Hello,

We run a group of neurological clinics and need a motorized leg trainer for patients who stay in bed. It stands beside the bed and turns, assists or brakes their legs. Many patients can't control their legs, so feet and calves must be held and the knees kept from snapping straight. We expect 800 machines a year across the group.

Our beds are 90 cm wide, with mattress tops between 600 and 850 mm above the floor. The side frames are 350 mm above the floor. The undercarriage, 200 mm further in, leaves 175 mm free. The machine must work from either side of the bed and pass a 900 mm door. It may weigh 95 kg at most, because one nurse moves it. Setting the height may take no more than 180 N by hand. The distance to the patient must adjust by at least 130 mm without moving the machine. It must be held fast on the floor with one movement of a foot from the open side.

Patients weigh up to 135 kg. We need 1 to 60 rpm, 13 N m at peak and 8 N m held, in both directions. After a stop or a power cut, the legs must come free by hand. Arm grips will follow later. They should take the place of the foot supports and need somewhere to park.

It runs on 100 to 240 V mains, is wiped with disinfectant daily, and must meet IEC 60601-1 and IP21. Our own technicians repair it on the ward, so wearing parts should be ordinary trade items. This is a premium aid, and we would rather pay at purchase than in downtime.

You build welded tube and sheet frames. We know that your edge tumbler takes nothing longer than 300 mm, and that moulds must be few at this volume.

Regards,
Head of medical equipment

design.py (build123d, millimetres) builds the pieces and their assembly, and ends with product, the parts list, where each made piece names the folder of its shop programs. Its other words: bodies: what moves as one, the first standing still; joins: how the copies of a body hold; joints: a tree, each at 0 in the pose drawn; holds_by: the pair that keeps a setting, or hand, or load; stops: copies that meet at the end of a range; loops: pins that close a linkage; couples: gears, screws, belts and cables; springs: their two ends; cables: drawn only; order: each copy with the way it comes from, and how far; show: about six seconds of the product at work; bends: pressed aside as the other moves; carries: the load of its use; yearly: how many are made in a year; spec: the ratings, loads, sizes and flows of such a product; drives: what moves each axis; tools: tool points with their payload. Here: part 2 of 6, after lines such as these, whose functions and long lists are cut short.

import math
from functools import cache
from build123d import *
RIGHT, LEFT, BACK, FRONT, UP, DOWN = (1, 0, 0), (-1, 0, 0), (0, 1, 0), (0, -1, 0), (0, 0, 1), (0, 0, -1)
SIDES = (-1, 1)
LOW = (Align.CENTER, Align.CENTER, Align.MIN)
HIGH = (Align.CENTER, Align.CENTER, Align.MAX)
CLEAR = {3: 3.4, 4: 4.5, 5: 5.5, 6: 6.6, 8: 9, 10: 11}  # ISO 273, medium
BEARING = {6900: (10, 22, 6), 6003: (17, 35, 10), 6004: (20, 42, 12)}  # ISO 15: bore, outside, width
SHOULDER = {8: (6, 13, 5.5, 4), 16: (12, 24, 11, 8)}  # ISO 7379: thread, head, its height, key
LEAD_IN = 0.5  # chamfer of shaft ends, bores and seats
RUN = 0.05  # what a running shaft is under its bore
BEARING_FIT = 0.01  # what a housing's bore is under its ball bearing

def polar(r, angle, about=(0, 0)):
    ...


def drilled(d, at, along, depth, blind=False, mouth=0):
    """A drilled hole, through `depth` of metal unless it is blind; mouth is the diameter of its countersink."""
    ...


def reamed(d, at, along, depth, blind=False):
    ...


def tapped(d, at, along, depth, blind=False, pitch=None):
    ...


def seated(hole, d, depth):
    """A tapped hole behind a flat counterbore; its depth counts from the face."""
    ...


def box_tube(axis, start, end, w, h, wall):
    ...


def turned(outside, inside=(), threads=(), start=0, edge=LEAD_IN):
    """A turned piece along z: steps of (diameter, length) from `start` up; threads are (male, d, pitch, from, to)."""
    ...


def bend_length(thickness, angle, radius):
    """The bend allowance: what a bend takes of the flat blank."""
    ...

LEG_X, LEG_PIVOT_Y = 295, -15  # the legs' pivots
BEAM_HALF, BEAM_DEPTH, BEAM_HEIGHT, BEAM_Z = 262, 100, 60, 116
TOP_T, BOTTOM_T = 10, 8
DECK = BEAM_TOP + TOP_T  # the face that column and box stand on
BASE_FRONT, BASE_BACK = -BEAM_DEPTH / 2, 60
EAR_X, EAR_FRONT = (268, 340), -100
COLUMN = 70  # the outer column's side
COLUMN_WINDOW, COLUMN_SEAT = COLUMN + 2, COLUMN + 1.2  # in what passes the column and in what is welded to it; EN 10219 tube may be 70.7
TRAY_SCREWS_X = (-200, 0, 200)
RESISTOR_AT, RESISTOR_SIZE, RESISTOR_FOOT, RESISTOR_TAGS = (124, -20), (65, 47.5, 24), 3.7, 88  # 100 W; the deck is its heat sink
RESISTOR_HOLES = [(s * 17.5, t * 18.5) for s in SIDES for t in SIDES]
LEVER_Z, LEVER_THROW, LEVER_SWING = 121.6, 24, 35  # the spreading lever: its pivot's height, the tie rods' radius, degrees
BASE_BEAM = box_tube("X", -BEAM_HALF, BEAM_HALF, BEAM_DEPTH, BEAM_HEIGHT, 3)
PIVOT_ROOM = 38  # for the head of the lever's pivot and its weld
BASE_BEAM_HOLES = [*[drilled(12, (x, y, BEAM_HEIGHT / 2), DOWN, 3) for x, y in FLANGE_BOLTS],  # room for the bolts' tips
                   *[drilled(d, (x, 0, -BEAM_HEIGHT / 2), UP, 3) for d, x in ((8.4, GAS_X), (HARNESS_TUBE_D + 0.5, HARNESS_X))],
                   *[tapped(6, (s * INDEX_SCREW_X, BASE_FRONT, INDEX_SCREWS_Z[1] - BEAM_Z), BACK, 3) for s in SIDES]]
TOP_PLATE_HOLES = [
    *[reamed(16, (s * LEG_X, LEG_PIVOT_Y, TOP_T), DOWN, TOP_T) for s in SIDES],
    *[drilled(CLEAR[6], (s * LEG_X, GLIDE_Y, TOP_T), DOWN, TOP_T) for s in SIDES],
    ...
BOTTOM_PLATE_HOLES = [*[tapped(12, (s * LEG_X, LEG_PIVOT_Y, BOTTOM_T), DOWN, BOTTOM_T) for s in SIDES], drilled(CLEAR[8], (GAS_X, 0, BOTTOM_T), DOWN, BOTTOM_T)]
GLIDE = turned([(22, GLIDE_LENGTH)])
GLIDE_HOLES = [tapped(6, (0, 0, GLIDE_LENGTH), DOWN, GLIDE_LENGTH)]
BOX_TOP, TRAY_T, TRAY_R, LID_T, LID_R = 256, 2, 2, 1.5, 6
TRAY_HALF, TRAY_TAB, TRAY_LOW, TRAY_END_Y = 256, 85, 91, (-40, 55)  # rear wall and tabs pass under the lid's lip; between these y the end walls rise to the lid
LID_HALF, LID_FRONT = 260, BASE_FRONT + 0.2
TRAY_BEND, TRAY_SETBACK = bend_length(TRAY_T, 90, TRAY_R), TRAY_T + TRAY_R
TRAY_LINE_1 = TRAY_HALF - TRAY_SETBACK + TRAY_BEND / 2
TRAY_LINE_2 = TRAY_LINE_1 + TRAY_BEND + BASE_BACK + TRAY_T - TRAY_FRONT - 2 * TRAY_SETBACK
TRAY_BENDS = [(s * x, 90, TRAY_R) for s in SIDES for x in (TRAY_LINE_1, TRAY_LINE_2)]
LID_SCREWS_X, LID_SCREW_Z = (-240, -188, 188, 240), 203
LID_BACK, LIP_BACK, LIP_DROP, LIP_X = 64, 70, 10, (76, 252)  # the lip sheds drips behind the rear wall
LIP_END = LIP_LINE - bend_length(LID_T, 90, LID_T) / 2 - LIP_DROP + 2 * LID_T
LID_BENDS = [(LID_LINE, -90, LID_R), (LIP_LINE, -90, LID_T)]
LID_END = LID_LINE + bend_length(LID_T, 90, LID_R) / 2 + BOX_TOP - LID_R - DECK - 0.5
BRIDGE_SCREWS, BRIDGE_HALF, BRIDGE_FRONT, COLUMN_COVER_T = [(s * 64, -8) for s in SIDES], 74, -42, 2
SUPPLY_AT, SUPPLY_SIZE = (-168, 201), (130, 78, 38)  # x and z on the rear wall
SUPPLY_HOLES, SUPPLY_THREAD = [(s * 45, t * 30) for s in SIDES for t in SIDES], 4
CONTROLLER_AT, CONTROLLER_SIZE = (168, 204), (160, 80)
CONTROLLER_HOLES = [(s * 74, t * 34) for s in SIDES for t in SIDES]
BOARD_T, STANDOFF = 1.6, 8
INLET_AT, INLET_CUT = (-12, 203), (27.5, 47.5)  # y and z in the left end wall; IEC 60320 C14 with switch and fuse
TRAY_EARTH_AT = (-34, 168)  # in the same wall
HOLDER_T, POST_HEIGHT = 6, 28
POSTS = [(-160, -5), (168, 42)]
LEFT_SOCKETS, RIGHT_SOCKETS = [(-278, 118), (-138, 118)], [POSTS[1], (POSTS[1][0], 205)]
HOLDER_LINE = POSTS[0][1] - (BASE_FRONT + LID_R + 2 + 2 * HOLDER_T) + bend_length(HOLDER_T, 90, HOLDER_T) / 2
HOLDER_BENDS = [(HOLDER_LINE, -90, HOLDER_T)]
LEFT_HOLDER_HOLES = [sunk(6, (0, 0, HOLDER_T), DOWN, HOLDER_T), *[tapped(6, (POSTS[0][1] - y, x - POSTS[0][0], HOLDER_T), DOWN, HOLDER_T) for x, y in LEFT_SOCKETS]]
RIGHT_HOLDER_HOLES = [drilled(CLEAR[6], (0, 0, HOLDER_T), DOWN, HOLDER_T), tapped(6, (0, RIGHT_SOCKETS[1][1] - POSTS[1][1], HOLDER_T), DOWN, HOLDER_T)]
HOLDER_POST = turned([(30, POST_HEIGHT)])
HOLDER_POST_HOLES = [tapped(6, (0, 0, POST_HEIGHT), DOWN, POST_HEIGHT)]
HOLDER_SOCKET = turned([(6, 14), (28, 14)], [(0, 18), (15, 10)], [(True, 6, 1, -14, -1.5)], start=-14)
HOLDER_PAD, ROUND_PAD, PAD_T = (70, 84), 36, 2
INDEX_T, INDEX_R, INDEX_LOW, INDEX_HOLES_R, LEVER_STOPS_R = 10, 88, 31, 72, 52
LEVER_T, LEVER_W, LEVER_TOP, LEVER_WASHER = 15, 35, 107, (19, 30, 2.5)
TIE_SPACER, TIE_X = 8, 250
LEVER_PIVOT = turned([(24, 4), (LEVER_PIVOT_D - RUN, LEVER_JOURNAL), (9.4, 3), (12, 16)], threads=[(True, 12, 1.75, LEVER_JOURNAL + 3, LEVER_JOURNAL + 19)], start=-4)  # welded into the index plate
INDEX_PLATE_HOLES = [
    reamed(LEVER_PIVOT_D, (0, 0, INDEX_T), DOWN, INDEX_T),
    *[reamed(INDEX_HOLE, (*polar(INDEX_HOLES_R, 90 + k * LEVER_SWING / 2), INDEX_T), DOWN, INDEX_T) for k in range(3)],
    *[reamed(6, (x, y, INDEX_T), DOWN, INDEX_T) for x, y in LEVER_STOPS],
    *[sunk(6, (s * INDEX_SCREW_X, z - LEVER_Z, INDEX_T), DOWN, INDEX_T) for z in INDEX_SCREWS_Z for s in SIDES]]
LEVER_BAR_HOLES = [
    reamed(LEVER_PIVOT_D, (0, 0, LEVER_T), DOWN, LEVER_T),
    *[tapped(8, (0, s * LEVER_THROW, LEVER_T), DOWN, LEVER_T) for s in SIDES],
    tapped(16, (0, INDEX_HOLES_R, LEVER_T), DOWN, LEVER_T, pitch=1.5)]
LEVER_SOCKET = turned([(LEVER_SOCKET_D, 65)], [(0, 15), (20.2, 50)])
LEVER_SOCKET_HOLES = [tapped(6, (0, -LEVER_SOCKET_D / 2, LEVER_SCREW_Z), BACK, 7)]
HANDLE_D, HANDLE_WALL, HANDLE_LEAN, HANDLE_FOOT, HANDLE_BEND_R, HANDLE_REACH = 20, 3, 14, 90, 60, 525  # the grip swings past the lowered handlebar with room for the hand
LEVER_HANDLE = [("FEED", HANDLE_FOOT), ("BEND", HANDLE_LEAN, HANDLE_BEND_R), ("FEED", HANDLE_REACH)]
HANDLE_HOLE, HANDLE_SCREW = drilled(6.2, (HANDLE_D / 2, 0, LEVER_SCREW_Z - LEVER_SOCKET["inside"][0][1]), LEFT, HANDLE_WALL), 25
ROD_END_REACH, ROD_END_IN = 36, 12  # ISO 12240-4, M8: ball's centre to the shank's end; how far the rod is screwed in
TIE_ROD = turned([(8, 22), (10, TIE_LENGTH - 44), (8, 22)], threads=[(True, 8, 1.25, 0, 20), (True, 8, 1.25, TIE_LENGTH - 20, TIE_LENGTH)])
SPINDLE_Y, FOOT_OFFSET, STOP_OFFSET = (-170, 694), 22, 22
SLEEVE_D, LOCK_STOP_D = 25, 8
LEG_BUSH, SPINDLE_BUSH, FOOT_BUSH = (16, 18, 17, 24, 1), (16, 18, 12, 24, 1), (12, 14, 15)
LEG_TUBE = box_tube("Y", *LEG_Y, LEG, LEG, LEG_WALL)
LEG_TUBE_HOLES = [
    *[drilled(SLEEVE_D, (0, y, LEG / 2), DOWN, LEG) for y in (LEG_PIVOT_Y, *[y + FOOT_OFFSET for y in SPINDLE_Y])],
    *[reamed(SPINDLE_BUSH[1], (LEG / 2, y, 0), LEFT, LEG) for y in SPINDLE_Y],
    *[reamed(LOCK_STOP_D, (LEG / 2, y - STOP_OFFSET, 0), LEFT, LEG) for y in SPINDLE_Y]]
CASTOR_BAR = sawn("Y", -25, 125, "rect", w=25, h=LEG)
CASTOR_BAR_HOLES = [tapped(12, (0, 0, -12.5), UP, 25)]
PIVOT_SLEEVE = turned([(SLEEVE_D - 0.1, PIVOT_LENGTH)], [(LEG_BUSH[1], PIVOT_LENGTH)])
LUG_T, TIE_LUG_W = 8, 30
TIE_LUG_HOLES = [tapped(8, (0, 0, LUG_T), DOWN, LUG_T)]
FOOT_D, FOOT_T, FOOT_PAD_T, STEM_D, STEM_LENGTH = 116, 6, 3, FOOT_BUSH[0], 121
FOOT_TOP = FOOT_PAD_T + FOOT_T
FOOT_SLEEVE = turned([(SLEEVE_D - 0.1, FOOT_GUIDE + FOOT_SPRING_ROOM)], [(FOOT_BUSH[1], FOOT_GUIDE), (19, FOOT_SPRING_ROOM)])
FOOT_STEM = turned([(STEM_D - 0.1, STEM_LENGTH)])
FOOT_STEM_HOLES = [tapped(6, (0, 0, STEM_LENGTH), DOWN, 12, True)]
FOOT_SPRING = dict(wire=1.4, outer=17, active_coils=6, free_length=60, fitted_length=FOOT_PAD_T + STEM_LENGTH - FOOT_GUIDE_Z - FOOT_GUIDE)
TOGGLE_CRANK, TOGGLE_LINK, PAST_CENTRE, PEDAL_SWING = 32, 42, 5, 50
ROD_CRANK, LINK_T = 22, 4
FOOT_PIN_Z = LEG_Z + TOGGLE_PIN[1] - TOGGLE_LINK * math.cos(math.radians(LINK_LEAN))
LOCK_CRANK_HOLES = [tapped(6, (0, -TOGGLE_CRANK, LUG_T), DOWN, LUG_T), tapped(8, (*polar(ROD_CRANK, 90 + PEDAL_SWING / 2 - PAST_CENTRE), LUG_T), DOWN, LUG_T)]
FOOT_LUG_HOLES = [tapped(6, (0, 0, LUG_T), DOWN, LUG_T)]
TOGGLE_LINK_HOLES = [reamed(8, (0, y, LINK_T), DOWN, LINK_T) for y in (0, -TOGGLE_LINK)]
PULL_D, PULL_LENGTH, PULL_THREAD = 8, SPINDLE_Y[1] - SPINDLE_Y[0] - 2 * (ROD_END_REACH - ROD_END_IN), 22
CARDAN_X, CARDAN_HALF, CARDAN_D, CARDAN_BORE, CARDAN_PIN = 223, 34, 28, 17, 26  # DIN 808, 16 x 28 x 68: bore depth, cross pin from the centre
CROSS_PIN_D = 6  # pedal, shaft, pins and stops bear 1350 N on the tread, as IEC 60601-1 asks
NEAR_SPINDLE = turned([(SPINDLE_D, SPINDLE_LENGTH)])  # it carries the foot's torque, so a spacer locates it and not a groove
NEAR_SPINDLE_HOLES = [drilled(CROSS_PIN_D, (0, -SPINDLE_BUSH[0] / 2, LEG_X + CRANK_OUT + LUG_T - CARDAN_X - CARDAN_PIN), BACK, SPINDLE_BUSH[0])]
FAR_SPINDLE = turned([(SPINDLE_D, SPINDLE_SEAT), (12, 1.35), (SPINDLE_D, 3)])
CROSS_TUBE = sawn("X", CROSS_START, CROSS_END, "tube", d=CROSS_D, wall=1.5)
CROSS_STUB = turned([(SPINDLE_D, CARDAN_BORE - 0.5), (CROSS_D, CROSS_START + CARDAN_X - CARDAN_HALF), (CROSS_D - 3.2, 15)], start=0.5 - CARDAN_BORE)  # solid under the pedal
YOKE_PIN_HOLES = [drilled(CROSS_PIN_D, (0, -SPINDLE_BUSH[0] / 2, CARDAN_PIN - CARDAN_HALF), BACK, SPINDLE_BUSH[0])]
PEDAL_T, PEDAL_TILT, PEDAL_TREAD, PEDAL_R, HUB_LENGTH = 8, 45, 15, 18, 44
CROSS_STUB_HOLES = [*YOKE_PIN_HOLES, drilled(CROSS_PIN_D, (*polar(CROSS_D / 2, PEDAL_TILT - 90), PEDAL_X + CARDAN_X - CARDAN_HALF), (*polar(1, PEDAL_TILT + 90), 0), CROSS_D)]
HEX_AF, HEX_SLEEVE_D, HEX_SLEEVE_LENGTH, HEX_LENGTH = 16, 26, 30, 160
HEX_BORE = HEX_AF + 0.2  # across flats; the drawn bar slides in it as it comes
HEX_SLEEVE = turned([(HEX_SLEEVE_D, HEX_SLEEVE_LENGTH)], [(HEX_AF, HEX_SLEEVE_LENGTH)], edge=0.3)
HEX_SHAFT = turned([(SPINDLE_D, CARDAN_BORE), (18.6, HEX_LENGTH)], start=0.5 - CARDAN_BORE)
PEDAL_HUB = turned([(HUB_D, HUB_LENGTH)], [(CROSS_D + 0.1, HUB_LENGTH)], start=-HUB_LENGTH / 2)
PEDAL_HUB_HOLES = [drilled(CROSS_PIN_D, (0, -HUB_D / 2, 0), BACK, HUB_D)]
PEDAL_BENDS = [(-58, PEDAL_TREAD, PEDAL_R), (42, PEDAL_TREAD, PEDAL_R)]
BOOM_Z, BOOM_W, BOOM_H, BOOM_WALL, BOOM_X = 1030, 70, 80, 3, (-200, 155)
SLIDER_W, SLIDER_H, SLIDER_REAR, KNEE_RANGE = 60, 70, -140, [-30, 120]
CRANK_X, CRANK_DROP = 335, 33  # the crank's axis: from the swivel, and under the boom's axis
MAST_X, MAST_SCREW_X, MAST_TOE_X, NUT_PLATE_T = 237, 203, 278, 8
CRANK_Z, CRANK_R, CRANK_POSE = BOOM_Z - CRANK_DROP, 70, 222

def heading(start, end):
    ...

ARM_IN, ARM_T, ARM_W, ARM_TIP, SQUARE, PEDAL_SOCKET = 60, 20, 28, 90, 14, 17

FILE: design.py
# ---------------------------------------------------------------- pedals, about the pedal's axle: x toward the knee, y toward the toes
PEDAL_SIDES = [(1, "left", 1), (2, "right", -1)]
SHELL_TILT, SOLE, SHELL_Z = 3.5, 114, 177  # the sole's underside from the axle; the shell's middle from the boom's
PEDAL_BEARING, PEDAL_BEARINGS, HOUSING_LAND = BEARING[6003], ARM_IN + ARM_T + 2, 8  # the land keeps the two bearings apart
HOUSING_D, HOUSING_LENGTH = 56, 2 * PEDAL_BEARING[2] + HOUSING_LAND
BRACKET_Z, BRACKET_T = PEDAL_BEARINGS + HOUSING_LENGTH, 5
LATCH_W, LATCH_DEPTH = 4.2, 1.5  # the peg finds this ring groove however the axle is turned, and drops on into the hole as soon as the axle creeps
PEDAL_AXLE = turned([(PEDAL_SOCKET - RUN, (ARM_T - LATCH_W) / 2), (PEDAL_SOCKET - 2 * LATCH_DEPTH, LATCH_W), (PEDAL_SOCKET - RUN, (ARM_T - LATCH_W) / 2), (22, 2),
                     (PEDAL_BEARING[0], HOUSING_LENGTH), (16.2, 1.1), (PEDAL_BEARING[0], 2)], start=ARM_IN)
PEDAL_AXLE_HOLES = [drilled(LATCH_W, (PEDAL_SOCKET / 2 - LATCH_DEPTH, 0, ARM_IN + ARM_T / 2), LEFT, 2.5, True)]
PEDAL_SEAT = (PEDAL_BEARING[1] - BEARING_FIT, PEDAL_BEARING[2])
PEDAL_HOUSING = turned([(HOUSING_D, HOUSING_LENGTH)], [PEDAL_SEAT, (30, HOUSING_LAND), PEDAL_SEAT], start=PEDAL_BEARINGS)
HOUSING_SCREWS = [polar(23, 120 * k) for k in range(3)]
PEDAL_HOUSING_HOLES = [tapped(5, (x, y, BRACKET_Z), DOWN, 13, True) for x, y in HOUSING_SCREWS]
ANKLE, ANKLE_PIN, ANKLE_SWING = (5, -48), 20, 15  # the calf tube's pivot
ANKLE_SHOULDER = 16  # it takes the coated tube and leaves the wave washer room to spring
ANKLE_SCREW, ANKLE_FLANGE, ANKLE_BUSH, ANKLE_WASHER = 8, (18, 4), (12, 14, 15), (12.3, 18, 0.3)  # ISO 3547 bush
# The calf hangs beside its bar and twists it. The bar turns on a flanged sleeve, which its screw clamps to a bare seat on the bracket
ANKLE_SLEEVE_LENGTH = ANKLE_SHOULDER + ANKLE_FLANGE[1]
ANKLE_SLEEVE = turned([(ANKLE_BUSH[0] - RUN, ANKLE_SHOULDER), ANKLE_FLANGE], [(ANKLE_SCREW + 0.2, ANKLE_SLEEVE_LENGTH)], edge=0.2)
BRACKET_LINE = BRACKET_T - SOLE - bend_length(BRACKET_T, 90, BRACKET_T) / 2
BRACKET_WINDOWS_Y = -15  # the shell's gate lies in the window under the sole
SHELL_SCREWS = [(y, t * 28) for y in (-46, 16) for t in SIDES]  # along the sole and across it
SHELL_W, SHELL_HEEL, SHELL_TOE, SHELL_WALL, SHELL_DRAFT, LINER_T = 116, -140, 98, 3, 1.5, 5
SHELL_GUARD = [(81, 50), (62, 95), (26, 132), (-22, 154), (-50, 154), (-72, 132), (-95, 90), (-120, 62)]  # the tall wall's edge: along the sole, and up from it; it leans 5 degrees or more, so that the mould shuts on it
SHELL_RIM = [(60, 20), (0, 28), (-60, 34), (-105, 50)]
TOE_HEIGHT, TOE_R, HEEL_HEIGHT, HEEL_R = 5, 8, 55, 30  # the toe end is open: its rim lies under the liner's top, so that a long foot passes over it
HEEL_PAD, HEEL_WRAP, HEEL_PAD_R = 50, 60, HEEL_R - SHELL_WALL - LINER_T  # the lying patient's heel rests on this pad, which stands over the rim
HEEL_PAD_BENDS = [(s * (SHELL_W / 2 - HEEL_R + bend_length(LINER_T, HEEL_WRAP, HEEL_PAD_R) / 2), HEEL_WRAP, HEEL_PAD_R) for s in SIDES]
STRAP_W, STRAP_T, STRAP_HALF = 40, 1.5, 52
FOOT_STRAPS = [(60, 0, 72), (-88, 28, 118)]  # where each leaves the sole, its lean toward the toes, its height
CALF_W, CALF_T, CALF_WALL, CALF_SCREW, CALF_PIN, CALF_RANGE = 20, 15, 2, 92, 84, [-25, 25]  # the slider's slot stays inside the tube at every length
CALF_Z = BRACKET_Z - CALF_T / 2
CALF_TUBE = box_tube("X", -20, 145, CALF_W, CALF_T, CALF_WALL)
CALF_TUBE_HOLES = [dict(reamed(ANKLE_BUSH[1], (0, 0, CALF_T / 2), DOWN, CALF_T), mouth=0), *[drilled(4, (x, 0, CALF_T / 2), DOWN, CALF_T) for x in (ANKLE_PIN, CALF_PIN)], drilled(CLEAR[5], (CALF_SCREW, -CALF_W / 2, 0), BACK, CALF_WALL)]
SLIDER_T, SLIDER_BAR, CORD_PIN, CUFF_X, CUFF_SCREW = 10, 15.4, (200, 28), 218, 32
SLIDER_SLOT = (CALF_RANGE[1] - CALF_RANGE[0] + 4, 4.6)
CALF_SLIDER_HOLES = [tapped(6, (*CORD_PIN, SLIDER_T), DOWN, SLIDER_T), *[tapped(5, (CUFF_X + s * CUFF_SCREW, 0, SLIDER_T), DOWN, SLIDER_T) for s in SIDES]]
CUFF_T, CUFF_R, CUFF_WRAP, CUFF_LENGTH, CUFF_DROP, CUFF_PAD_T, CUFF_STRAP_W = 4, 58, 115, 90, 55, 5, 50
CUFF_WINDOW = (28, CUFF_STRAP_W + 2, 6)  # the strap passes it
CUFF_LAP, BUCKLE = 190, (28, 58, 5)  # the strap passes the buckle at the cuff's lip and folds back this far on a 355 calf; it closes on one of 500
CUFF_BENDS = [(CUFF_DROP + bend_length(CUFF_T, CUFF_WRAP, CUFF_R) / 2, CUFF_WRAP, CUFF_R)]
CUFF_PAD_BENDS = [(4 + bend_length(CUFF_PAD_T, CUFF_WRAP, CUFF_R - CUFF_PAD_T) / 2, CUFF_WRAP, CUFF_R - CUFF_PAD_T)]
# The cord is a braid on a thin rubber core. The winder sets where the braid comes taut: there it carries the calf and keeps the knee from straightening.
# Short of that, the core takes up the 140 of each turn of the crank with 8 N at most, and is spent after 170: an empty calf bar stays under the pulley
CORD_D, CORD_Z, HOOK_LENGTH, CORD_START = 6, CALF_Z - SLIDER_T / 2 - 3, 46, 31

# ---------------------------------------------------------------- calf guide; the arm's pieces lie about its root: x along it, z toward the left pedal
MAST, MAST_WALL, MAST_FOOT_T, GUIDE_Z, GUIDE_SLOPE = 25, 2, 6, 1238, 4
MAST_Z = BOOM_Z + SLIDER_H / 2 + MAST_FOOT_T
PULLEYS_X, WINDER_X, WINDER_DROP, BARREL_D, BARREL_HALF, BARREL_NOTCH = (0, 287), 357, 10, 50, 45, 12
BARREL_JAWS = MAST + 0.6  # across the notch; it takes the arm at its widest, with its coat
WINDER_AT, BARREL_SPOT, BARREL_SPACER = (WINDER_X, -WINDER_DROP), 17, (8.4, 15, 25)  # the barrel lies under the arm's line, so that the cords pass under the front sleeves
MAST_TUBE = box_tube("Z", 0, GUIDE_Z + 24 - MAST_Z, MAST, MAST, MAST_WALL)
MAST_TUBE_HOLES = [drilled(16.1, (0, -MAST / 2, GUIDE_Z - MAST_Z), BACK, MAST)]
MAST_FOOT_HOLES = [reamed(6, (0, 0, MAST_FOOT_T), DOWN, MAST_FOOT_T)]
ARM_NUT_AT = WINDER_X - BARREL_D / 2 + BARREL_NOTCH - 3
GUIDE_ARM = dict(box_tube("X", MAST / 2 / math.cos(math.radians(GUIDE_SLOPE)), ARM_NUT_AT, MAST, MAST, MAST_WALL), start={"bevel": -GUIDE_SLOPE})
GUIDE_ARM_HOLES = [drilled(16.1, (PULLEYS_X[1], -MAST / 2, 0), BACK, MAST)]
PULLEY_D, PULLEY_W, PULLEY_GROOVE, GUARD_T = 36, 11.6, 22, 2
AXLE_HALF = CORD_Z - PULLEY_W / 2 - 0.2 - GUARD_T
PULLEY_AXLE = turned([(16, 2 * AXLE_HALF)], start=-AXLE_HALF)
PULLEY_AXLE_HOLES = [tapped(6, (0, 0, s * AXLE_HALF), (0, 0, -s), 12, True) for s in SIDES]
AXLE_SLEEVE_D, AXLE_SLEEVE_LENGTH, AXLE_SLEEVE_RELIEF = 38, AXLE_HALF - MAST / 2 - 0.4, 5  # relieved for the axle's weld
AXLE_SLEEVE = turned([(AXLE_SLEEVE_D, AXLE_SLEEVE_LENGTH)], [(24, AXLE_SLEEVE_RELIEF), (16.3, AXLE_SLEEVE_LENGTH - AXLE_SLEEVE_RELIEF)], edge=1)
CORD_PULLEY = turned([(PULLEY_D, 2.4), (PULLEY_GROOVE, CORD_D + 0.8), (PULLEY_D, 2.4)], [(8.1, PULLEY_W)], start=-PULLEY_W / 2)
# The winder's knurled knob is pulled against its spring and turned
DRUM_CORE, DRUM_STEPS, DRUM_HUB, DRUM_PLAY = 30, (12, 23, 2), (12, 20.6), 0.2
DRUM_W = sum(DRUM_STEPS)
WINDER_PEG, WINDER_PEG_R, WINDER_CATCH, WINDER_TRAVEL, WINDER_HOLE = (4, 50), 11.5, 4, 5, 4.3  # a plain dowel: tight in the knob, free in drum and barrel
FERRULE, FERRULE_R, FERRULE_POCKET, DRUM_PILOT = (CORD_D, 9, 8), 18.5, 8.5, 10  # the cord's crimped end lies in the drum's inner flange; the screw's shoulder reaches into the barrel
WINDER_SPRING, WINDER_WASHER = dict(wire=1, outer=15, active_coils=3, free_length=20, fitted_length=13), (8.4, 24, 2)
KNOB_D, KNOB_NECK, KNOB_W, KNOB_BORE = 56, 18, 16, 25
KNOB_GUIDE, DRUM_SCREW = DRUM_HUB[1] - WINDER_SPRING["fitted_length"], DRUM_PILOT + DRUM_W + DRUM_HUB[1] + WINDER_WASHER[2] + 2 * DRUM_PLAY
WINDER_KNOB = turned([(32, KNOB_NECK), (KNOB_D, KNOB_W)], [(DRUM_HUB[0] + 0.1, KNOB_GUIDE), (16, WINDER_SPRING["fitted_length"] - WINDER_TRAVEL),
                                                          (KNOB_BORE, KNOB_NECK + KNOB_W - DRUM_HUB[1] + WINDER_TRAVEL)], edge=0.8)
WINDER_KNOB_HOLES = [reamed(WINDER_PEG[0] - 0.02, (WINDER_PEG_R, 0, 0), UP, 10, True)]
WINDER_BARREL = turned([(BARREL_D, 2 * BARREL_HALF)], start=-BARREL_HALF, edge=1)
WINDER_BARREL_HOLES = [drilled(CLEAR[8], (BARREL_SPOT, WINDER_DROP, 0), LEFT, BARREL_SPOT + BARREL_D / 2 - BARREL_NOTCH),
                       *[seated(tapped(6, (0, 0, s * BARREL_HALF), (0, 0, -s), DRUM_PILOT + 13, True), 8, DRUM_PILOT) for s in SIDES],
                       *[drilled(WINDER_HOLE, (*polar(WINDER_PEG_R, 30 + 60 * k), s * BARREL_HALF), (0, 0, -s), 6, True, WINDER_HOLE + 2 * LEAD_IN) for s in SIDES for k in range(6)]]
WINDER_DRUM = turned([*zip((BARREL_D, DRUM_CORE, BARREL_D), DRUM_STEPS), DRUM_HUB], [(8, DRUM_W + DRUM_HUB[1])])
WINDER_DRUM_HOLES = [drilled(WINDER_HOLE, (WINDER_PEG_R, 0, 0), UP, DRUM_W), drilled(CORD_D + 0.5, (-FERRULE_R, 0, 0), UP, DRUM_STEPS[0]),
                     drilled(FERRULE[1] + 0.5, (-FERRULE_R, 0, 0), UP, FERRULE_POCKET, True)]


def on_guide(x, y=0):
    """A point that is given about the guide arm's root, as (x, z)."""
    return polar(y, 90 - GUIDE_SLOPE, polar(x, -GUIDE_SLOPE, (MAST_X, GUIDE_Z)))


def on_pedal(side, x, y, turn=0):
    """A point that is given about a pedal's axle, as (x, z); the calf stays level as the crank turns."""
    return polar(y, 90 + SHELL_TILT, polar(x, SHELL_TILT, polar(side * CRANK_R, CRANK_POSE + turn, (CRANK_X, CRANK_Z))))


def cord_fall(side, turn=0):
    """Where a cord leaves its front pulley, where its hook holds the calf bar, and its direction from the hook up."""
    pulley, pin = on_guide(PULLEYS_X[1]), on_pedal(side, ANKLE[0] + CORD_PIN[0], ANKLE[1] + CORD_PIN[1], turn)
    r = (PULLEY_GROOVE + CORD_D) / 2
    rise = heading(pin, pulley) - math.degrees(math.asin(r / math.dist(pin, pulley)))
    return polar(r, rise - 90, pulley), pin, rise


# ---------------------------------------------------------------- features that many pieces share

def at(x, y, z, way=UP, x_way=None):
    """A place whose z axis points along `way`."""
    return Plane((x, y, z), x_dir=x_way or (RIGHT if abs(way[0]) < 0.9 else BACK), z_dir=way).location


def spun(points):
    """The solid that a closed outline of (radius, z) sweeps about z."""
    return Solid.revolve(Face(Wire.make_polygon([(r, 0, z) for r, z in points])), 360, Axis.Z)


def drill(holes):
    """Cuts a table of holes into the piece that is being built."""
    for h in holes:
        r, depth, mouth = h["d"] / 2, h["depth"], max(h["mouth"], h["d"]) / 2
        wide, floor = h.get("seat", (h["d"], 0))
        points = [(0, -1), (mouth, -1)] + ([(mouth, 0), (wide / 2, mouth - wide / 2)] if mouth > r else []) + ([(wide / 2, floor), (r, floor)] if floor else [])
        if h["blind"] and "pitch" in h:  # the tap drill goes three pitches further
            core = r - h["pitch"] / 2
            points += [(r, depth), (core, depth), (core, depth + 3 * h["pitch"]), (0, depth + 3 * h["pitch"] + 0.6 * core)]
        elif h["blind"] and "ream" in h:  # the drill goes 0.5 further than the reamer
            points += [(r, depth), (r - 0.1, depth), (r - 0.1, depth + 0.5), (0, depth + 0.5 + 0.6 * (r - 0.1))]
        elif h["blind"]:
            points += [(r, depth), (0, depth + 0.6 * r)]
        else:
            points += [(r, depth + 1), (0, depth + 1)]
        add(at(*h["at"], h["along"]) * spun(points), mode=Mode.SUBTRACT)


def make_sawn(stock, holes=()):
    """A length of bar or tube with its mitres and holes."""
    plane, s = {"X": Plane.YZ, "Y": Plane.ZX, "Z": Plane.XY}[stock["axis"]], stock["section"]
    with BuildPart() as piece:
        with BuildSketch(plane.offset(stock["from"] - 50)):
            if s["type"] == "box":
                RectangleRounded(s["w"], s["h"], s["r"])
                RectangleRounded(s["w"] - 2 * s["wall"], s["h"] - 2 * s["wall"], s["r"] - s["wall"], mode=Mode.SUBTRACT)
            elif s["type"] == "rect":
                Rectangle(s["w"], s["h"])
            else:
                Circle(s["d"] / 2)
                if s["type"] == "tube":
                    Circle(s["d"] / 2 - s["wall"], mode=Mode.SUBTRACT)
        extrude(amount=stock["to"] - stock["from"] + 100)
        for place, end, keep in (("from", "start", Keep.TOP), ("to", "end", Keep.BOTTOM)):
            bevel = math.tan(math.radians(stock.get(end, {}).get("bevel", 0)))
            split(bisect_by=Plane(plane.z_dir * stock[place], z_dir=plane.z_dir - plane.y_dir * bevel), keep=keep)
        drill(holes)
    return piece.part


def turned_outline(sizes):
    """The outside and the inside of a turned piece as (radius, z) from its lower end up; outer corners are chamfered, but not those of a groove."""
    length, lines = sum(step for _, step in sizes["outside"]), []
    for steps, way in ((sizes["outside"], 1), (sizes["inside"] or [(0, length)], -1)):
        z, line = sizes["start"], []
        groove = [0 < k < len(steps) - 1 and way * (steps[k - 1][0] - d) > 0 < way * (steps[k + 1][0] - d) for k, (d, step) in enumerate(steps)]
        for k, (d, step) in enumerate(steps):
            for end, other in ((0, k - 1), (1, k + 1)):
                drop = way * (d - steps[other][0]) / 2 if 0 <= other < len(steps) else 9
                edge = min(sizes["edge"], drop / 2, step / 4) if d and drop > 0 and not (0 <= other < len(steps) and groove[other]) else 0
                corner = [(d / 2 - way * edge, z + end * step), (d / 2, z + end * step + (edge if end == 0 else -edge))] if edge else [(d / 2, z + end * step)]
                line += corner[::-1] if end else corner
            z += step
        lines.append(line)
    return lines


def make_turned(sizes, holes=()):
    outside, inside = turned_outline(sizes)
    with BuildPart() as piece:
        with BuildSketch(Plane.XZ):
            Polygon(*outside, *inside[::-1], align=None)
        revolve(axis=Axis.Z)
        drill(holes)
    return piece.part


def make_folded(blank, thickness, bends, holes=()):
    """Sheet metal from its flat blank. bends: (x of the line, angle, inner radius), all parallel to y; the part at x = 0 stays flat."""
    with BuildPart() as piece:
        for way in SIDES:
            place, x = Location(), 0
            for line, angle, radius in sorted([b for b in bends if b[0] * way > 0], key=lambda b: abs(b[0])) + [(way * 1000, 0, 0)]:
                half = bend_length(thickness, angle, radius) / 2
                end = line - way * half
                strip = Pos((x + end) / 2, 0) * Face.make_rect(abs(end - x), 2000)
                flats = [Solid.extrude(face, (0, 0, thickness)) for face in (blank & strip).faces()]
                add([place * flat for flat in flats])
                if angle:
                    axis = Axis((end, 0, thickness + radius if angle > 0 else -radius), (0, -way * math.copysign(1, angle), 0))
                    rims = [f for flat in flats for f in flat.faces() if abs(f.center().X - end) < 1e-6]
                    add([place * Solid.revolve(rim, abs(angle), axis) for rim in rims])
                    place *= Pos(axis.position) * Rot(0, -way * angle, 0) * Pos(-axis.position) * Pos(-2 * way * half, 0, 0)
                    x = line + way * half
        drill(holes)
    return piece.part


def make_bent(d, wall, steps):
    """Rod or tube that starts at the origin along z and bends toward x. steps: ("FEED", mm), ("TURN", degrees), ("BEND", degrees, radius)."""
    place, edges = Location(), []
    for word, amount, *radius in steps:
        if word == "FEED":
            edges.append(place * Edge.make_line((0, 0, 0), (0, 0, amount)))
            place *= Pos(0, 0, amount)
        elif word == "TURN":
            place *= Rot(0, 0, amount)
        else:
            swing = [Pos(radius[0], 0, 0) * Rot(0, amount * k / 2, 0) * Pos(-radius[0], 0, 0) for k in range(3)]
            edges.append(Edge.make_three_point_arc(*[(place * s).position for s in swing]))
            place *= swing[2]
    with BuildPart() as piece:
        with BuildSketch():
            Circle(d / 2)
            if wall:
                Circle(d / 2 - wall, mode=Mode.SUBTRACT)
        sweep(path=Wire(edges))
    return piece.part


@cache
def make_ring(bore, d, height):
    """Washers, spacers, pads, magnets and coil springs; they stand on z = 0."""
    with BuildPart() as ring:
        Cylinder(d / 2, height, align=LOW)
        if bore:
            Hole(bore / 2)
    return ring.part


# ---------------------------------------------------------------- standard parts

def hexagon_socket(across, top, depth):
    add(Solid.extrude(Face(Wire.make_polygon([(*polar(across / math.sqrt(3), 60 * k), top - depth) for k in range(6)])), (0, 0, depth + 1)), mode=Mode.SUBTRACT)


@cache
def make_socket_screw(d, length):
    """ISO 4762."""
    head, key = {3: (5.5, 2.5), 4: (7, 3), 5: (8.5, 4), 6: (10, 5), 8: (13, 6), 10: (16, 8)}[d]
    with BuildPart() as screw:
        add(spun([(0, -length), (0.4 * d, -length), (d / 2, 0.1 * d - length), (d / 2, 0), (head / 2, 0), (head / 2, 0.9 * d), (0.45 * head, d), (0, d)]))
        hexagon_socket(key, d, 0.55 * d)
    return screw.part


@cache
def make_button_screw(d, length):
    """ISO 7380."""
    head, key = {3: (5.7, 2), 4: (7.6, 2.5), 5: (9.5, 3), 6: (10.5, 4), 8: (14, 5)}[d]
    with BuildPart() as screw:
        with BuildSketch(Plane.XZ):
            with BuildLine():
                Polyline((0.24 * head, 0.55 * d), (0, 0.55 * d), (0, -length), (0.4 * d, -length), (d / 2, 0.1 * d - length), (d / 2, 0), (head / 2, 0), (head / 2, 0.08 * d))
                RadiusArc((head / 2, 0.08 * d), (0.24 * head, 0.55 * d), -0.55 * head)
            make_face()
        revolve(axis=Axis.Z)
        hexagon_socket(key, 0.55 * d, 0.33 * d)
    return screw.part


@cache
def make_sunk_screw(d, length):
    """ISO 10642."""
    with BuildPart() as screw:
        add(spun([(0, -length), (0.4 * d, -length), (d / 2, 0.1 * d - length), (d / 2, -0.62 * d), (1.12 * d, 0), (0, 0)]))
        hexagon_socket({4: 2.5, 5: 3, 6: 4, 8: 5}[d], 0, 0.4 * d)
    return screw.part


@cache
def make_shoulder_screw(d, length, thread_length):
    """The shoulder's end stands on z = 0, and the thread points down."""
    thread, head, height, key = SHOULDER[d]
    r = (d - RUN) / 2
    with BuildPart() as screw:
        add(spun([(0, -thread_length), (0.4 * thread, -thread_length), (thread / 2, 0.1 * thread - thread_length), (thread / 2, 0), (r, 0), (r, length), (head / 2, length),
                  (head / 2, length + height - 0.6), (head / 2 - 0.6, length + height), (0, length + height)]))
        hexagon_socket(key, length + height, 0.6 * height)
    return screw.part


@cache
def make_nut(d, across, height):
    with BuildPart() as nut:
        with BuildSketch():
            RegularPolygon(across / 2, 6, major_radius=False)
            Circle(d / 2, mode=Mode.SUBTRACT)
        extrude(amount=height)
        add(spun([(0, 0), (across / 2, 0), (0.6 * across, 0.1 * across), (0.6 * across, height - 0.1 * across), (across / 2, height), (0, height)]), mode=Mode.INTERSECT)
    return nut.part


def make_lock_nut(d, across, height):
    """ISO 7040: a nut with a collar for its nylon ring."""
    with BuildPart() as nut:
        add(make_nut(d, across, height))
        add(spun([(d / 2, height), (0.47 * across, height), (0.47 * across, height + 0.2 * d), (0.4 * across, height + 0.3 * d), (d / 2, height + 0.3 * d)]))
    return nut.part


@cache
def make_pin(d, length):
    """Grooved pins and spring pins, from z = 0 up."""
    return make_turned(turned([(d, length)], edge=0.1 * d))


@cache
def make_clip(groove, outside, thickness):
    """E-clips and circlips."""
    with BuildPart() as clip:
        with BuildSketch():
            Circle(outside / 2)
            Circle(groove / 2, mode=Mode.SUBTRACT)
            Polygon((0, 0), (outside, -0.9 * outside), (outside, 0.9 * outside), align=None, mode=Mode.SUBTRACT)
        extrude(amount=thickness)
    return clip.part


@cache
def make_bush(bore, d, length, flange, thickness):
    """Flanged plain bush: the flange's back lies on z = 0, the sleeve points down."""
    return make_turned(turned([(d, length - thickness), (flange, thickness)], [(bore, length)], start=thickness - length, edge=0.3))


@cache
def make_bearing_ring(number, outer):
    bore, d, width = BEARING[number]
    race = bore + 0.32 * (d - bore)
    with BuildPart() as ring:
        if outer:  # with the balls and both seals
            lip = d / 2 - 0.16 * (d - bore)
            add(spun([(race / 2 + 0.05, 0.3), (lip, 0.3), (lip, 0), (d / 2, 0), (d / 2, width), (lip, width), (lip, width - 0.3), (race / 2 + 0.05, width - 0.3)]))
        else:
            Cylinder(race / 2, width, align=LOW)
            Hole(bore / 2)
    return ring.part


@cache
def make_tube_plug(w, h, wall, depth=12):
    """Ribbed plug for a rectangular tube whose end lies on z = 0."""
    with BuildPart() as plug:
        with BuildSketch():
            RectangleRounded(w, h, 1.5 * wall)
        extrude(amount=3)
        fillet(plug.edges().group_by(Axis.Z)[-1], 1.5)
        with BuildSketch():
            RectangleRounded(w - 2 * wall, h - 2 * wall, wall)
            Rectangle(w - 2 * wall - 4, h - 2 * wall - 4, mode=Mode.SUBTRACT)
        extrude(amount=-depth)
    return plug.part


@cache
def make_end_cap(bore, d, length):
    """Grips and caps that are stretched 3% over a round end: the end lies on z = 0 and the cap hangs down."""
    with BuildPart() as cap:
        with Locations((0, 0, (d - bore) / 2)):
            Cylinder(d / 2, length, align=HIGH)
        fillet(cap.edges().sort_by(Axis.Z)[-1], 0.3 * d)
        Cylinder(0.97 * bore / 2, length, align=HIGH, mode=Mode.SUBTRACT)
    return cap.part


@cache
def make_peg_body(sizes):
    d, pitch, length, pin, _, across, height, _, _ = sizes
    with BuildPart() as body:
        Cylinder(d / 2, length, align=HIGH)
        chamfer(body.edges().group_by(Axis.Z)[0], 0.6 * pitch)
        with BuildSketch():
            RegularPolygon(across / 2, 6, major_radius=False)
        extrude(amount=height)
        Hole(pin / 2 + 0.03)
    return body.part


@cache
def make_peg(sizes):
    _, _, length, pin, travel, _, height, knob, knob_height = sizes
    low, r, tip = height + 0.1, knob / 2, -length - travel
    with BuildPart() as peg:
        with BuildSketch(Plane.XZ):
            with BuildLine():
                Polyline((0, low + knob_height), (0, tip), (0.42 * pin, tip), (pin / 2 - 0.02, tip + 0.08 * pin), (pin / 2 - 0.02, low), (0.6 * r, low))
                RadiusArc((0.6 * r, low), (r, low + 0.65 * knob_height), 1.2 * knob_height)
                RadiusArc((r, low + 0.65 * knob_height), (0.6 * r, low + knob_height), -0.45 * knob_height)
                Line((0.6 * r, low + knob_height), (0, low + knob_height))
            make_face()
        revolve(axis=Axis.Z)
    return peg.part


@cache
def make_star_knob(d, thread, stud):
    """DIN 6336, with its stud."""
    hub, height = 0.3 * d, 0.62 * d
    with BuildPart() as knob:
        with BuildSketch(Plane.XY.offset(hub)) as star:
            Circle(d / 2)
            with PolarLocations(0.56 * d, 7):
                Circle(0.15 * d, mode=Mode.SUBTRACT)
            fillet(star.vertices(), 0.06 * d)
        extrude(amount=height - hub)
        fillet(knob.faces().sort_by(Axis.Z)[-1].edges(), 0.05 * d)
        Cylinder(0.19 * d, hub, align=LOW)
        Cylinder(thread / 2, stud, align=HIGH)
        chamfer(knob.edges().sort_by(Axis.Z)[0], 0.1 * thread)
    return knob.part


@cache
def make_wing_screw(thread, stud, span=36):
    with BuildPart() as screw:
        with BuildSketch(Plane.XY.offset(span / 5)):
            SlotOverall(span, span / 4.5)
        extrude(amount=0.3 * span)
        fillet(screw.faces().sort_by(Axis.Z)[-1].edges(), span / 12)
        Cone(span / 5, 0.15 * span, 0.4 * span, align=LOW)
        Cylinder(thread / 2, stud, align=HIGH)
        chamfer(screw.edges().sort_by(Axis.Z)[0], 0.1 * thread)
    return screw.part


@cache
def make_clamp_lever(stud):
    """Adjustable clamping lever M8, 63 mm long; the lever points along x."""
    with BuildPart() as lever:
        for x, z, w, h in [(0, 18, 11, 9), (19, 22, 10, 8), (41, 31, 12, 8), (63, 35, 12.5, 7.5)]:
            with BuildSketch(Plane((x, 0, z), x_dir=BACK, z_dir=RIGHT)):
                Ellipse(w / 2, h / 2)
        loft()
        add(spun([(0, -stud), (3.2, -stud), (4, 0.8 - stud), (4, 0), (6.5, 0), (6.5, 6), (9.2, 6), (8.2, 25), (7, 26), (4.5, 26), (4.5, 29), (3.5, 30), (0, 30)]))  # with its release button
    return lever.part


@cache
def make_grommet(hole, bore, wall):
    """Rubber grommet in a wall that lies from z = 0 down."""
    return make_turned(turned([(hole + 2, 2), (hole, wall), (hole + 5, 2)], [(bore, wall + 4)], start=-wall - 2))


# ---------------------------------------------------------------- base

def column_window():
    with BuildSketch() as window:
        RectangleRounded(COLUMN_WINDOW, COLUMN_WINDOW, 6.5)
    return window.sketch


def make_base_beam():
    with BuildPart() as beam:
        add(make_sawn(BASE_BEAM, BASE_BEAM_HOLES))
        extrude(column_window(), amount=BEAM_HEIGHT, dir=UP, mode=Mode.SUBTRACT)
        drill([drilled(PIVOT_ROOM, (0, BASE_FRONT, LEVER_Z - BEAM_Z), BACK, 3)])
    return beam.part


def make_top_plate():
    half = [(EAR_X[0], BASE_FRONT), (EAR_X[0], EAR_FRONT), (EAR_X[1], EAR_FRONT), (EAR_X[1], BASE_BACK)]
    with BuildPart() as plate:
        with BuildSketch() as outline:
            Polygon(*half, *[(-x, y) for x, y in half[::-1]], align=None)
            fillet(outline.vertices(), 6)
            add(column_window(), mode=Mode.SUBTRACT)
        extrude(amount=TOP_T)
        drill(TOP_PLATE_HOLES)
    return plate.part


def make_bottom_plate():
    half = [(BEAM_HALF, BASE_FRONT + 6), (LEG_X + 22, BASE_FRONT + 6), (LEG_X + 22, LEG_PIVOT_Y + 24), (BEAM_HALF, -BASE_FRONT - 6)]
    with BuildPart() as plate:
        with BuildSketch() as outline:
            Polygon(*half[1:], *[(-x, y) for x, y in half[:0:-1]], align=None)
            fillet(outline.vertices(), 16)
        extrude(amount=BOTTOM_T)
        drill(BOTTOM_PLATE_HOLES)
    return plate.part


def make_glide():
    return make_turned(GLIDE, GLIDE_HOLES)

def box_tray_blank():
    """x runs along the rear wall, y up from the deck."""
    tab = TRAY_LINE_2 + TRAY_BEND / 2 - TRAY_SETBACK  # where the front tab's outer corner would lie
    wall = TRAY_LINE_1 + TRAY_BEND / 2 + BASE_BACK - TRAY_R  # and where the end wall passes the column
    with BuildSketch() as blank:
        Rectangle(2 * (tab + TRAY_TAB), TRAY_LOW, align=(Align.CENTER, Align.MIN))
        with Locations((0, -TOP_T)):
            Rectangle(2 * TRAY_HALF - 20, TOP_T, align=(Align.CENTER, Align.MIN))
        with Locations([(s * (wall - sum(TRAY_END_Y) / 2), 0) for s in SIDES]):
            Rectangle(TRAY_END_Y[1] - TRAY_END_Y[0], BOX_TOP - DECK - 0.5, align=(Align.CENTER, Align.MIN))
        fillet(blank.vertices(), 2)
        with Locations([(x, -TOP_T / 2) for x in TRAY_SCREWS_X]):
            Circle(CLEAR[5] / 2, mode=Mode.SUBTRACT)
        with Locations([(SUPPLY_AT[0] + x, SUPPLY_AT[1] + z - DECK) for x, z in SUPPLY_HOLES]):
            Circle(CLEAR[3] / 2, mode=Mode.SUBTRACT)
        with Locations([(CONTROLLER_AT[0] + x, CONTROLLER_AT[1] + z - DECK) for x, z in CONTROLLER_HOLES]):
            Circle(2.1, mode=Mode.SUBTRACT)  # clinch standoffs
        with Locations([(math.copysign(tab + TRAY_HALF - abs(x), x), LID_SCREW_Z - DECK) for x in LID_SCREWS_X]):
            Circle(3.2, mode=Mode.SUBTRACT)  # clinch nuts
        with Locations([(tab + TRAY_HALF - CONTROLLER_AT[0] - x, CONTROLLER_AT[1] + z - DECK) for x, z in CONTROLLER_HOLES if x > 0]):
            Circle(5, mode=Mode.SUBTRACT)  # the driver reaches the board's screws
        with Locations((INLET_AT[0] - wall, INLET_AT[1] - DECK)):
            RectangleRounded(*INLET_CUT, 2, mode=Mode.SUBTRACT)
        with Locations((TRAY_EARTH_AT[0] - wall, TRAY_EARTH_AT[1] - DECK)):
            Circle(CLEAR[4] / 2, mode=Mode.SUBTRACT)
        with Locations((0, 45)), GridLocations(12, 1, 12, 1):  # vents, under the lid's bridge
            SlotOverall(50, 4, rotation=90, mode=Mode.SUBTRACT)
    return blank.sketch


def make_box_tray():
    return make_folded(box_tray_blank(), TRAY_T, TRAY_BENDS)


def box_lid_blank():
    """x runs from the column toward the front and down it, y along the box."""
    with BuildSketch() as blank:
        with Locations((-LID_BACK, 0)):
            Rectangle(LID_END + LID_BACK, 2 * LID_HALF, align=(Align.MIN, Align.CENTER))
        with Locations([(LIP_END, s * sum(LIP_X) / 2) for s in SIDES]):
            Rectangle(-LIP_END, LIP_X[1] - LIP_X[0], align=(Align.MIN, Align.CENTER))
        with Locations((COLUMN / 2 + 1, 0)):
            Rectangle(200, COLUMN + 2, align=(Align.MAX, Align.CENTER), mode=Mode.SUBTRACT)
        fillet(blank.vertices(), 2)
        with Locations([(LID_END - (LID_SCREW_Z - DECK - 0.5), x) for x in LID_SCREWS_X], [(-y, x) for x, y in BRIDGE_SCREWS]):
            Circle(CLEAR[5] / 2, mode=Mode.SUBTRACT)
        with Locations([(-y, x) for x, y in POSTS]):
            Circle(CLEAR[6] / 2, mode=Mode.SUBTRACT)
    return blank.sketch


def make_box_lid():
    return make_folded(box_lid_blank(), LID_T, LID_BENDS)


@cache
def make_screw_cap():
    """Snaps over an M5 button head."""
    with BuildPart() as cap:
        Cylinder(7, 4.5, align=LOW)
        fillet(cap.edges().sort_by(Axis.Z)[-1], 3.5)
        Cylinder(4.72, 2.75, align=LOW, mode=Mode.SUBTRACT)
    return cap.part


@cache
def make_lid_trim():
    """Edge trim that follows the lid's end; the lid's edge lies at z = 0, x runs back and y up."""
    with BuildPart() as trim:
        for grow, start, length, mode in ((1.2, -3, 6, Mode.ADD), (0, -3, 3, Mode.SUBTRACT)):
            with BuildSketch(Plane.XY.offset(start), mode=Mode.PRIVATE) as band:
                for inset, way in ((-grow, Mode.ADD), (LID_T + grow, Mode.SUBTRACT)):
                    with Locations((LID_FRONT + inset, BOX_TOP + LID_T - inset)):
                        RectangleRounded(300, 300, LID_R + LID_T - inset, align=(Align.MIN, Align.MAX), mode=way)
                with Locations((LID_BACK, DECK + 0.5)):
                    Rectangle(200, 200, align=(Align.MAX, Align.MIN), mode=Mode.INTERSECT)
            extrude(band.sketch, amount=length, dir=UP, mode=mode)
    return trim.part


def left_holder_blank():
    """x runs from the post toward the front and down to the lid, y along the box."""
    (x0, y0), (left, bar) = POSTS[0], LEFT_SOCKETS[0]
    end = HOLDER_LINE + bend_length(HOLDER_T, 90, HOLDER_T) / 2 + POST_HEIGHT - HOLDER_T
    with BuildSketch() as blank:
        Polygon((end, -40), (end, 40), (y0 - bar - 20, 40), (y0 - bar - 20, left - x0 - 18), (y0 - bar + 38, left - x0 - 18), (y0 - bar + 38, -40), align=None)
        fillet(blank.vertices(), 3)
    return blank.sketch


def make_left_holder():
    return make_folded(left_holder_blank(), HOLDER_T, HOLDER_BENDS, LEFT_HOLDER_HOLES)


def make_right_holder():
    length = RIGHT_SOCKETS[1][1] - POSTS[1][1]
    with BuildPart() as holder:
        with BuildSketch():
            with Locations((0, length / 2 - 8)):
                RectangleRounded(42, length + 56, 4)
        extrude(amount=HOLDER_T)
        drill(RIGHT_HOLDER_HOLES)
    return holder.part


def make_holder_post():
    return make_turned(HOLDER_POST, HOLDER_POST_HOLES)


def make_holder_socket():
    return make_turned(HOLDER_SOCKET)


def make_holder_pad():
    with BuildPart() as pad:
        with BuildSketch():
            RectangleRounded(*HOLDER_PAD, 3)
        extrude(amount=PAD_T)
    return pad.part


def make_round_pad():
    return make_ring(0, ROUND_PAD, PAD_T)


def make_index_plate():
    with BuildPart() as plate:
        with BuildSketch() as outline:
            with BuildLine():
                Polyline((-INDEX_R, 0), (-INDEX_R, -INDEX_LOW), (INDEX_R, -INDEX_LOW), (INDEX_R, 0))
                ThreePointArc((INDEX_R, 0), (0, INDEX_R), (-INDEX_R, 0))
            make_face()
            fillet(outline.vertices().group_by(Axis.Y)[0], 4)
        extrude(amount=INDEX_T)
        drill(INDEX_PLATE_HOLES)
    return plate.part


def make_lever_pivot():
    return make_turned(LEVER_PIVOT)


def make_lever_bar():
    with BuildPart() as bar:
        with BuildSketch():
            with Locations((0, -LEVER_THROW)):
                Circle(LEVER_W / 2)
                Rectangle(LEVER_W, LEVER_TOP + LEVER_THROW, align=(Align.CENTER, Align.MIN))
        extrude(amount=LEVER_T)
        drill(LEVER_BAR_HOLES)
    return bar.part


def make_lever_socket():
    return make_turned(LEVER_SOCKET, LEVER_SOCKET_HOLES)


def make_lever_handle():
    with BuildPart() as handle:
        add(make_bent(HANDLE_D, HANDLE_WALL, LEVER_HANDLE))
        drill([HANDLE_HOLE])
    return handle.part


def make_tie_rod():
    return make_turned(TIE_ROD)


@cache
def make_rod_end():
    """Female rod end M8: the bore runs along y, the shank points down."""
    with BuildPart() as body:
        Cylinder(11, 9, rotation=(90, 0, 0))
        fillet(body.edges().filter_by(GeomType.CIRCLE), 1.3)
        with Locations((0, 0, -ROD_END_REACH)):
            Cylinder(6.25, ROD_END_REACH - 9.5, align=LOW)
        with BuildSketch(Plane.XY.offset(-ROD_END_REACH)):
            RegularPolygon(7, 6, major_radius=False)
        extrude(amount=5)
        with Locations((0, 0, -ROD_END_REACH)):
            Cylinder(4, 16, align=LOW, mode=Mode.SUBTRACT)
        Sphere(7.97, mode=Mode.SUBTRACT)
    return body.part


@cache
def make_rod_end_ball():
    with BuildPart() as ball:
        Sphere(7.94)
        Box(16, 12, 16, mode=Mode.INTERSECT)
        Cylinder(4, 12, rotation=(90, 0, 0), mode=Mode.SUBTRACT)
    return ball.part


def rod_end_at(point, toward, bore):
    return at(*point, tuple(-Vector(toward)), tuple(Vector(toward).cross(Vector(bore))))


def make_power_supply():
    """Enclosed supply: its base lies on z = 0, the terminals at +x."""
    length, width, height = SUPPLY_SIZE
    with BuildPart() as supply:
        Box(length, width, height, align=LOW)
        with Locations((length / 2, 0, 8)):
            Box(34, width - 3, height, align=LOW, mode=Mode.SUBTRACT)
        with Locations((length / 2 - 8, 0, 8)), GridLocations(1, 9.5, 1, 7):
            Box(12, 8, 10, align=LOW)
        with Locations((-10, 0, height)), GridLocations(12, 1, 10, 1):
            Box(4, width - 24, 2, mode=Mode.SUBTRACT)
        with Locations(*SUPPLY_HOLES):
            Cylinder(1.5, SUPPLY_THREAD, align=LOW, mode=Mode.SUBTRACT)
    return supply.part


def make_mains_inlet():
    """The flange's back lies on z = 0; two snaps spring out behind the wall."""
    w, h = INLET_CUT
    with BuildPart() as inlet:
        with BuildSketch():
            RectangleRounded(w + 3.5, h + 4, 2)
        extrude(amount=3)
        with BuildSketch():
            RectangleRounded(w - 0.4, h - 0.4, 2.3)
        extrude(amount=-24)
        with BuildSketch(Plane.XY.offset(3)):
            with Locations((0, -13.5)):
                Polygon((-12.3, -8.3), (12.3, -8.3), (12.3, 3.3), (7.3, 8.3), (-7.3, 8.3), (-12.3, 3.3), align=None)
        extrude(amount=-16.5, mode=Mode.SUBTRACT)
        with Locations((-7, -15.5, -14), (7, -15.5, -14), (0, -11.5, -14)):
            Box(2, 4, 15.5, align=LOW)
        with Locations((-4, 14, -24), (4, 14, -24), (0, -11.5, -24)):
            Box(0.8, 4.8, 8, align=HIGH)
        with Locations((0, 0.3, 3)):
            Box(23, 7, 1.6)  # fuse drawer
        with Locations(Location((0, 14, 3), (0, 9, 0))):
            Box(17.6, 12.6, 5)  # rocker
        for s in SIDES:
            with BuildSketch(Plane.XZ):
                Polygon((s * (w / 2 - 0.5), -TRAY_T - 0.1), (s * (w / 2 + 0.6), -TRAY_T - 0.1), (s * (w / 2 - 0.5), -TRAY_T - 7), align=None)
            extrude(amount=4, both=True)
    return inlet.part


def make_brake_resistor():
    length, width, height = RESISTOR_SIZE
    with BuildPart() as resistor:
        Box(length, width, RESISTOR_FOOT, align=LOW)
        Box(length, 27, height, align=LOW)
        with Locations((0, 0, height / 2)):
            Cylinder(1.5, RESISTOR_TAGS, rotation=(0, 90, 0))
        with Locations(*RESISTOR_HOLES):
            Hole(2.2)
    return resistor.part


def make_controller_board():
    with BuildPart() as board:
        with BuildSketch():
            RectangleRounded(*CONTROLLER_SIZE, 3)
            with Locations(*CONTROLLER_HOLES):
                Circle(1.6, mode=Mode.SUBTRACT)
        extrude(amount=BOARD_T)
    return board.part


@cache
def make_clinch_nut():
    """M5: the body stands on z = 0."""
    return make_turned(turned([(6.4, 0.9), (8.7, 2)], [(5, 2.9)], start=-0.9, edge=0))

# ---------------------------------------------------------------- legs, castors and floor lock

def make_leg_tube():
    return make_sawn(LEG_TUBE, LEG_TUBE_HOLES)


def make_castor_bar():
    return make_sawn(CASTOR_BAR, CASTOR_BAR_HOLES)


def make_pivot_sleeve():
    return make_turned(PIVOT_SLEEVE)


def make_tie_lug():
    with BuildPart() as lug:
        with BuildSketch():
            Circle(TIE_LUG_W / 2)
            Rectangle(LEG_X - TIE_X + 15, TIE_LUG_W, align=(Align.MIN, Align.CENTER))
        extrude(amount=LUG_T)
        drill(TIE_LUG_HOLES)
    return lug.part


def make_foot_sleeve():
    return make_turned(FOOT_SLEEVE)


def make_foot_disc():
    return make_ring(STEM_D + 0.2, FOOT_D, FOOT_T)


def make_foot_pad():
    return make_ring(30, FOOT_D - 4, FOOT_PAD_T)


def make_foot_stem():
    return make_turned(FOOT_STEM, FOOT_STEM_HOLES)


def make_foot_lug():
    with BuildPart() as lug:
        with BuildSketch():
            Circle(10)
            Rectangle(20, FOOT_PIN_Z - FOOT_TOP, align=(Align.CENTER, Align.MAX))
        extrude(amount=LUG_T)
        drill(FOOT_LUG_HOLES)
    return lug.part


def make_foot_spring():
    return make_ring(FOOT_SPRING["outer"] - 2 * FOOT_SPRING["wire"], FOOT_SPRING["outer"], FOOT_SPRING["fitted_length"])


def make_lock_crank():
    """One arm works the toggle, the other the pull rod; the ends of the slot are the pedal's stops."""
    spare = math.degrees(0.3 / STOP_OFFSET)  # the slot is 0.6 wider than its pin
    rod_arm = heading((0, 0), LOCK_CRANK_HOLES[1]["at"])
    swing = Edge.make_circle(STOP_OFFSET, start_angle=180 - PAST_CENTRE + spare, end_angle=180 - PAST_CENTRE + PEDAL_SWING - spare)
    with BuildPart() as crank:
        with BuildSketch():
            with BuildLine():
                rim = CenterArc((0, 0), STOP_OFFSET + 10, rod_arm, 270 - rod_arm)
                Polyline(rim @ 1, (0, 0), rim @ 0)
            make_face()
            Circle(16)
            for h in LOCK_CRANK_HOLES:
                SlotCenterPoint((h["at"][0] / 2, h["at"][1] / 2), h["at"][:2], 20)
            Circle(SPINDLE_BUSH[0] / 2 + 0.1, mode=Mode.SUBTRACT)
            SlotArc(swing, LOCK_STOP_D + 0.6, mode=Mode.SUBTRACT)
        extrude(amount=LUG_T)
        drill(LOCK_CRANK_HOLES)
    return crank.part


def make_toggle_link():
    with BuildPart() as link:
        with BuildSketch():
            SlotCenterPoint((0, -TOGGLE_LINK / 2), (0, 0), 18)
        extrude(amount=LINK_T)
        drill(TOGGLE_LINK_HOLES)
    return link.part


def make_near_spindle():
    return make_turned(NEAR_SPINDLE, NEAR_SPINDLE_HOLES)


def make_far_spindle():
    return make_turned(FAR_SPINDLE)


def make_pull_rod():
    return make_turned(turned([(PULL_D, PULL_LENGTH)]))


def make_cross_tube():
    return make_sawn(CROSS_TUBE)


def make_cross_stub():
    return make_turned(CROSS_STUB, CROSS_STUB_HOLES)


def make_hex_sleeve():
    with BuildPart() as sleeve:
        add(make_turned(HEX_SLEEVE))
        with BuildSketch():
            RegularPolygon(HEX_BORE / 2, 6, major_radius=False)
        extrude(amount=HEX_SLEEVE_LENGTH, mode=Mode.SUBTRACT)
    return sleeve.part


def make_hex_shaft():
    with BuildPart() as shaft:
        with BuildSketch(Plane.XY.offset(-CARDAN_BORE)):
            RegularPolygon(HEX_AF / 2, 6, major_radius=False)
        extrude(amount=HEX_LENGTH + 2 * CARDAN_BORE)
        add(make_turned(HEX_SHAFT, YOKE_PIN_HOLES), mode=Mode.INTERSECT)
    return shaft.part


def make_pedal_hub():
    return make_turned(PEDAL_HUB, PEDAL_HUB_HOLES)


def lock_pedal_blank():
    """x runs from the locking tread over the hub to the releasing tread."""
    (low, _, _), (high, _, _) = PEDAL_BENDS
    with BuildSketch() as blank:
        Polygon((-122, -42), (-90, -42), (low - 6, -24), (high + 6, -24), (90, -14), (90, 56), (66, 66), (low + 70, 66), (low + 6, 50), (low - 6, 50), (-122, 24), align=None)
        fillet(blank.vertices(), 8)
    return blank.sketch


def make_lock_pedal():
    return make_folded(lock_pedal_blank(), PEDAL_T, PEDAL_BENDS)


def tread_at(bend, spot):
    """Where a spot on the blank, beyond one of its bends, lies on the pedal's upper face."""
    line, angle, radius = bend
    way, half = math.copysign(1, line), bend_length(PEDAL_T, angle, radius) / 2
    return Pos(line - way * half, spot[1], PEDAL_T + radius) * Rot(0, -way * angle, 0) * Pos(spot[0] - line - way * half, 0, -radius)


@cache
def make_cardan_yoke():
    """Half of a universal joint: the hub points along z, the pins along x."""
    with BuildPart() as yoke:
        with BuildSketch(Plane.YZ):
            Circle(6.5)
            Polygon((-6.5, 0), (6.5, 0), (7.5, 11.5), (CARDAN_D / 2, 15), (CARDAN_D / 2, CARDAN_HALF), (-CARDAN_D / 2, CARDAN_HALF), (-CARDAN_D / 2, 15), (-7.5, 11.5), align=None)
            Circle(3.53, mode=Mode.SUBTRACT)
        extrude(amount=CARDAN_D, both=True)
        Cylinder(CARDAN_D / 2 - 0.01, 2 * CARDAN_HALF, mode=Mode.INTERSECT)
        Box(16.5, CARDAN_D, 23, mode=Mode.SUBTRACT)
        drill([drilled(SPINDLE_BUSH[0], (0, 0, CARDAN_HALF), DOWN, CARDAN_BORE - 1), drilled(CROSS_PIN_D, (0, -CARDAN_D / 2, CARDAN_PIN), BACK, CARDAN_D)])
    return yoke.part


@cache
def make_cardan_cross():
    with BuildPart() as cross:
        Box(16.4, 16.4, 9)
        chamfer(cross.edges().filter_by(Axis.Z), 3)
        for turn in ((90, 0, 0), (0, 90, 0)):
            Cylinder(3.5, CARDAN_D - 1, rotation=turn)
    return cross.part


@cache
def make_castor_head():
    with BuildPart() as head:
        add(spun([(0, -9.9), (8.5, -9.9), (8.5, -7.9), (6, -7.9), (6, -5), (25, -5), (25, -2), (23, 0), (6, 0), (6, 24), (5, 25), (0, 25)]))
    return head.part
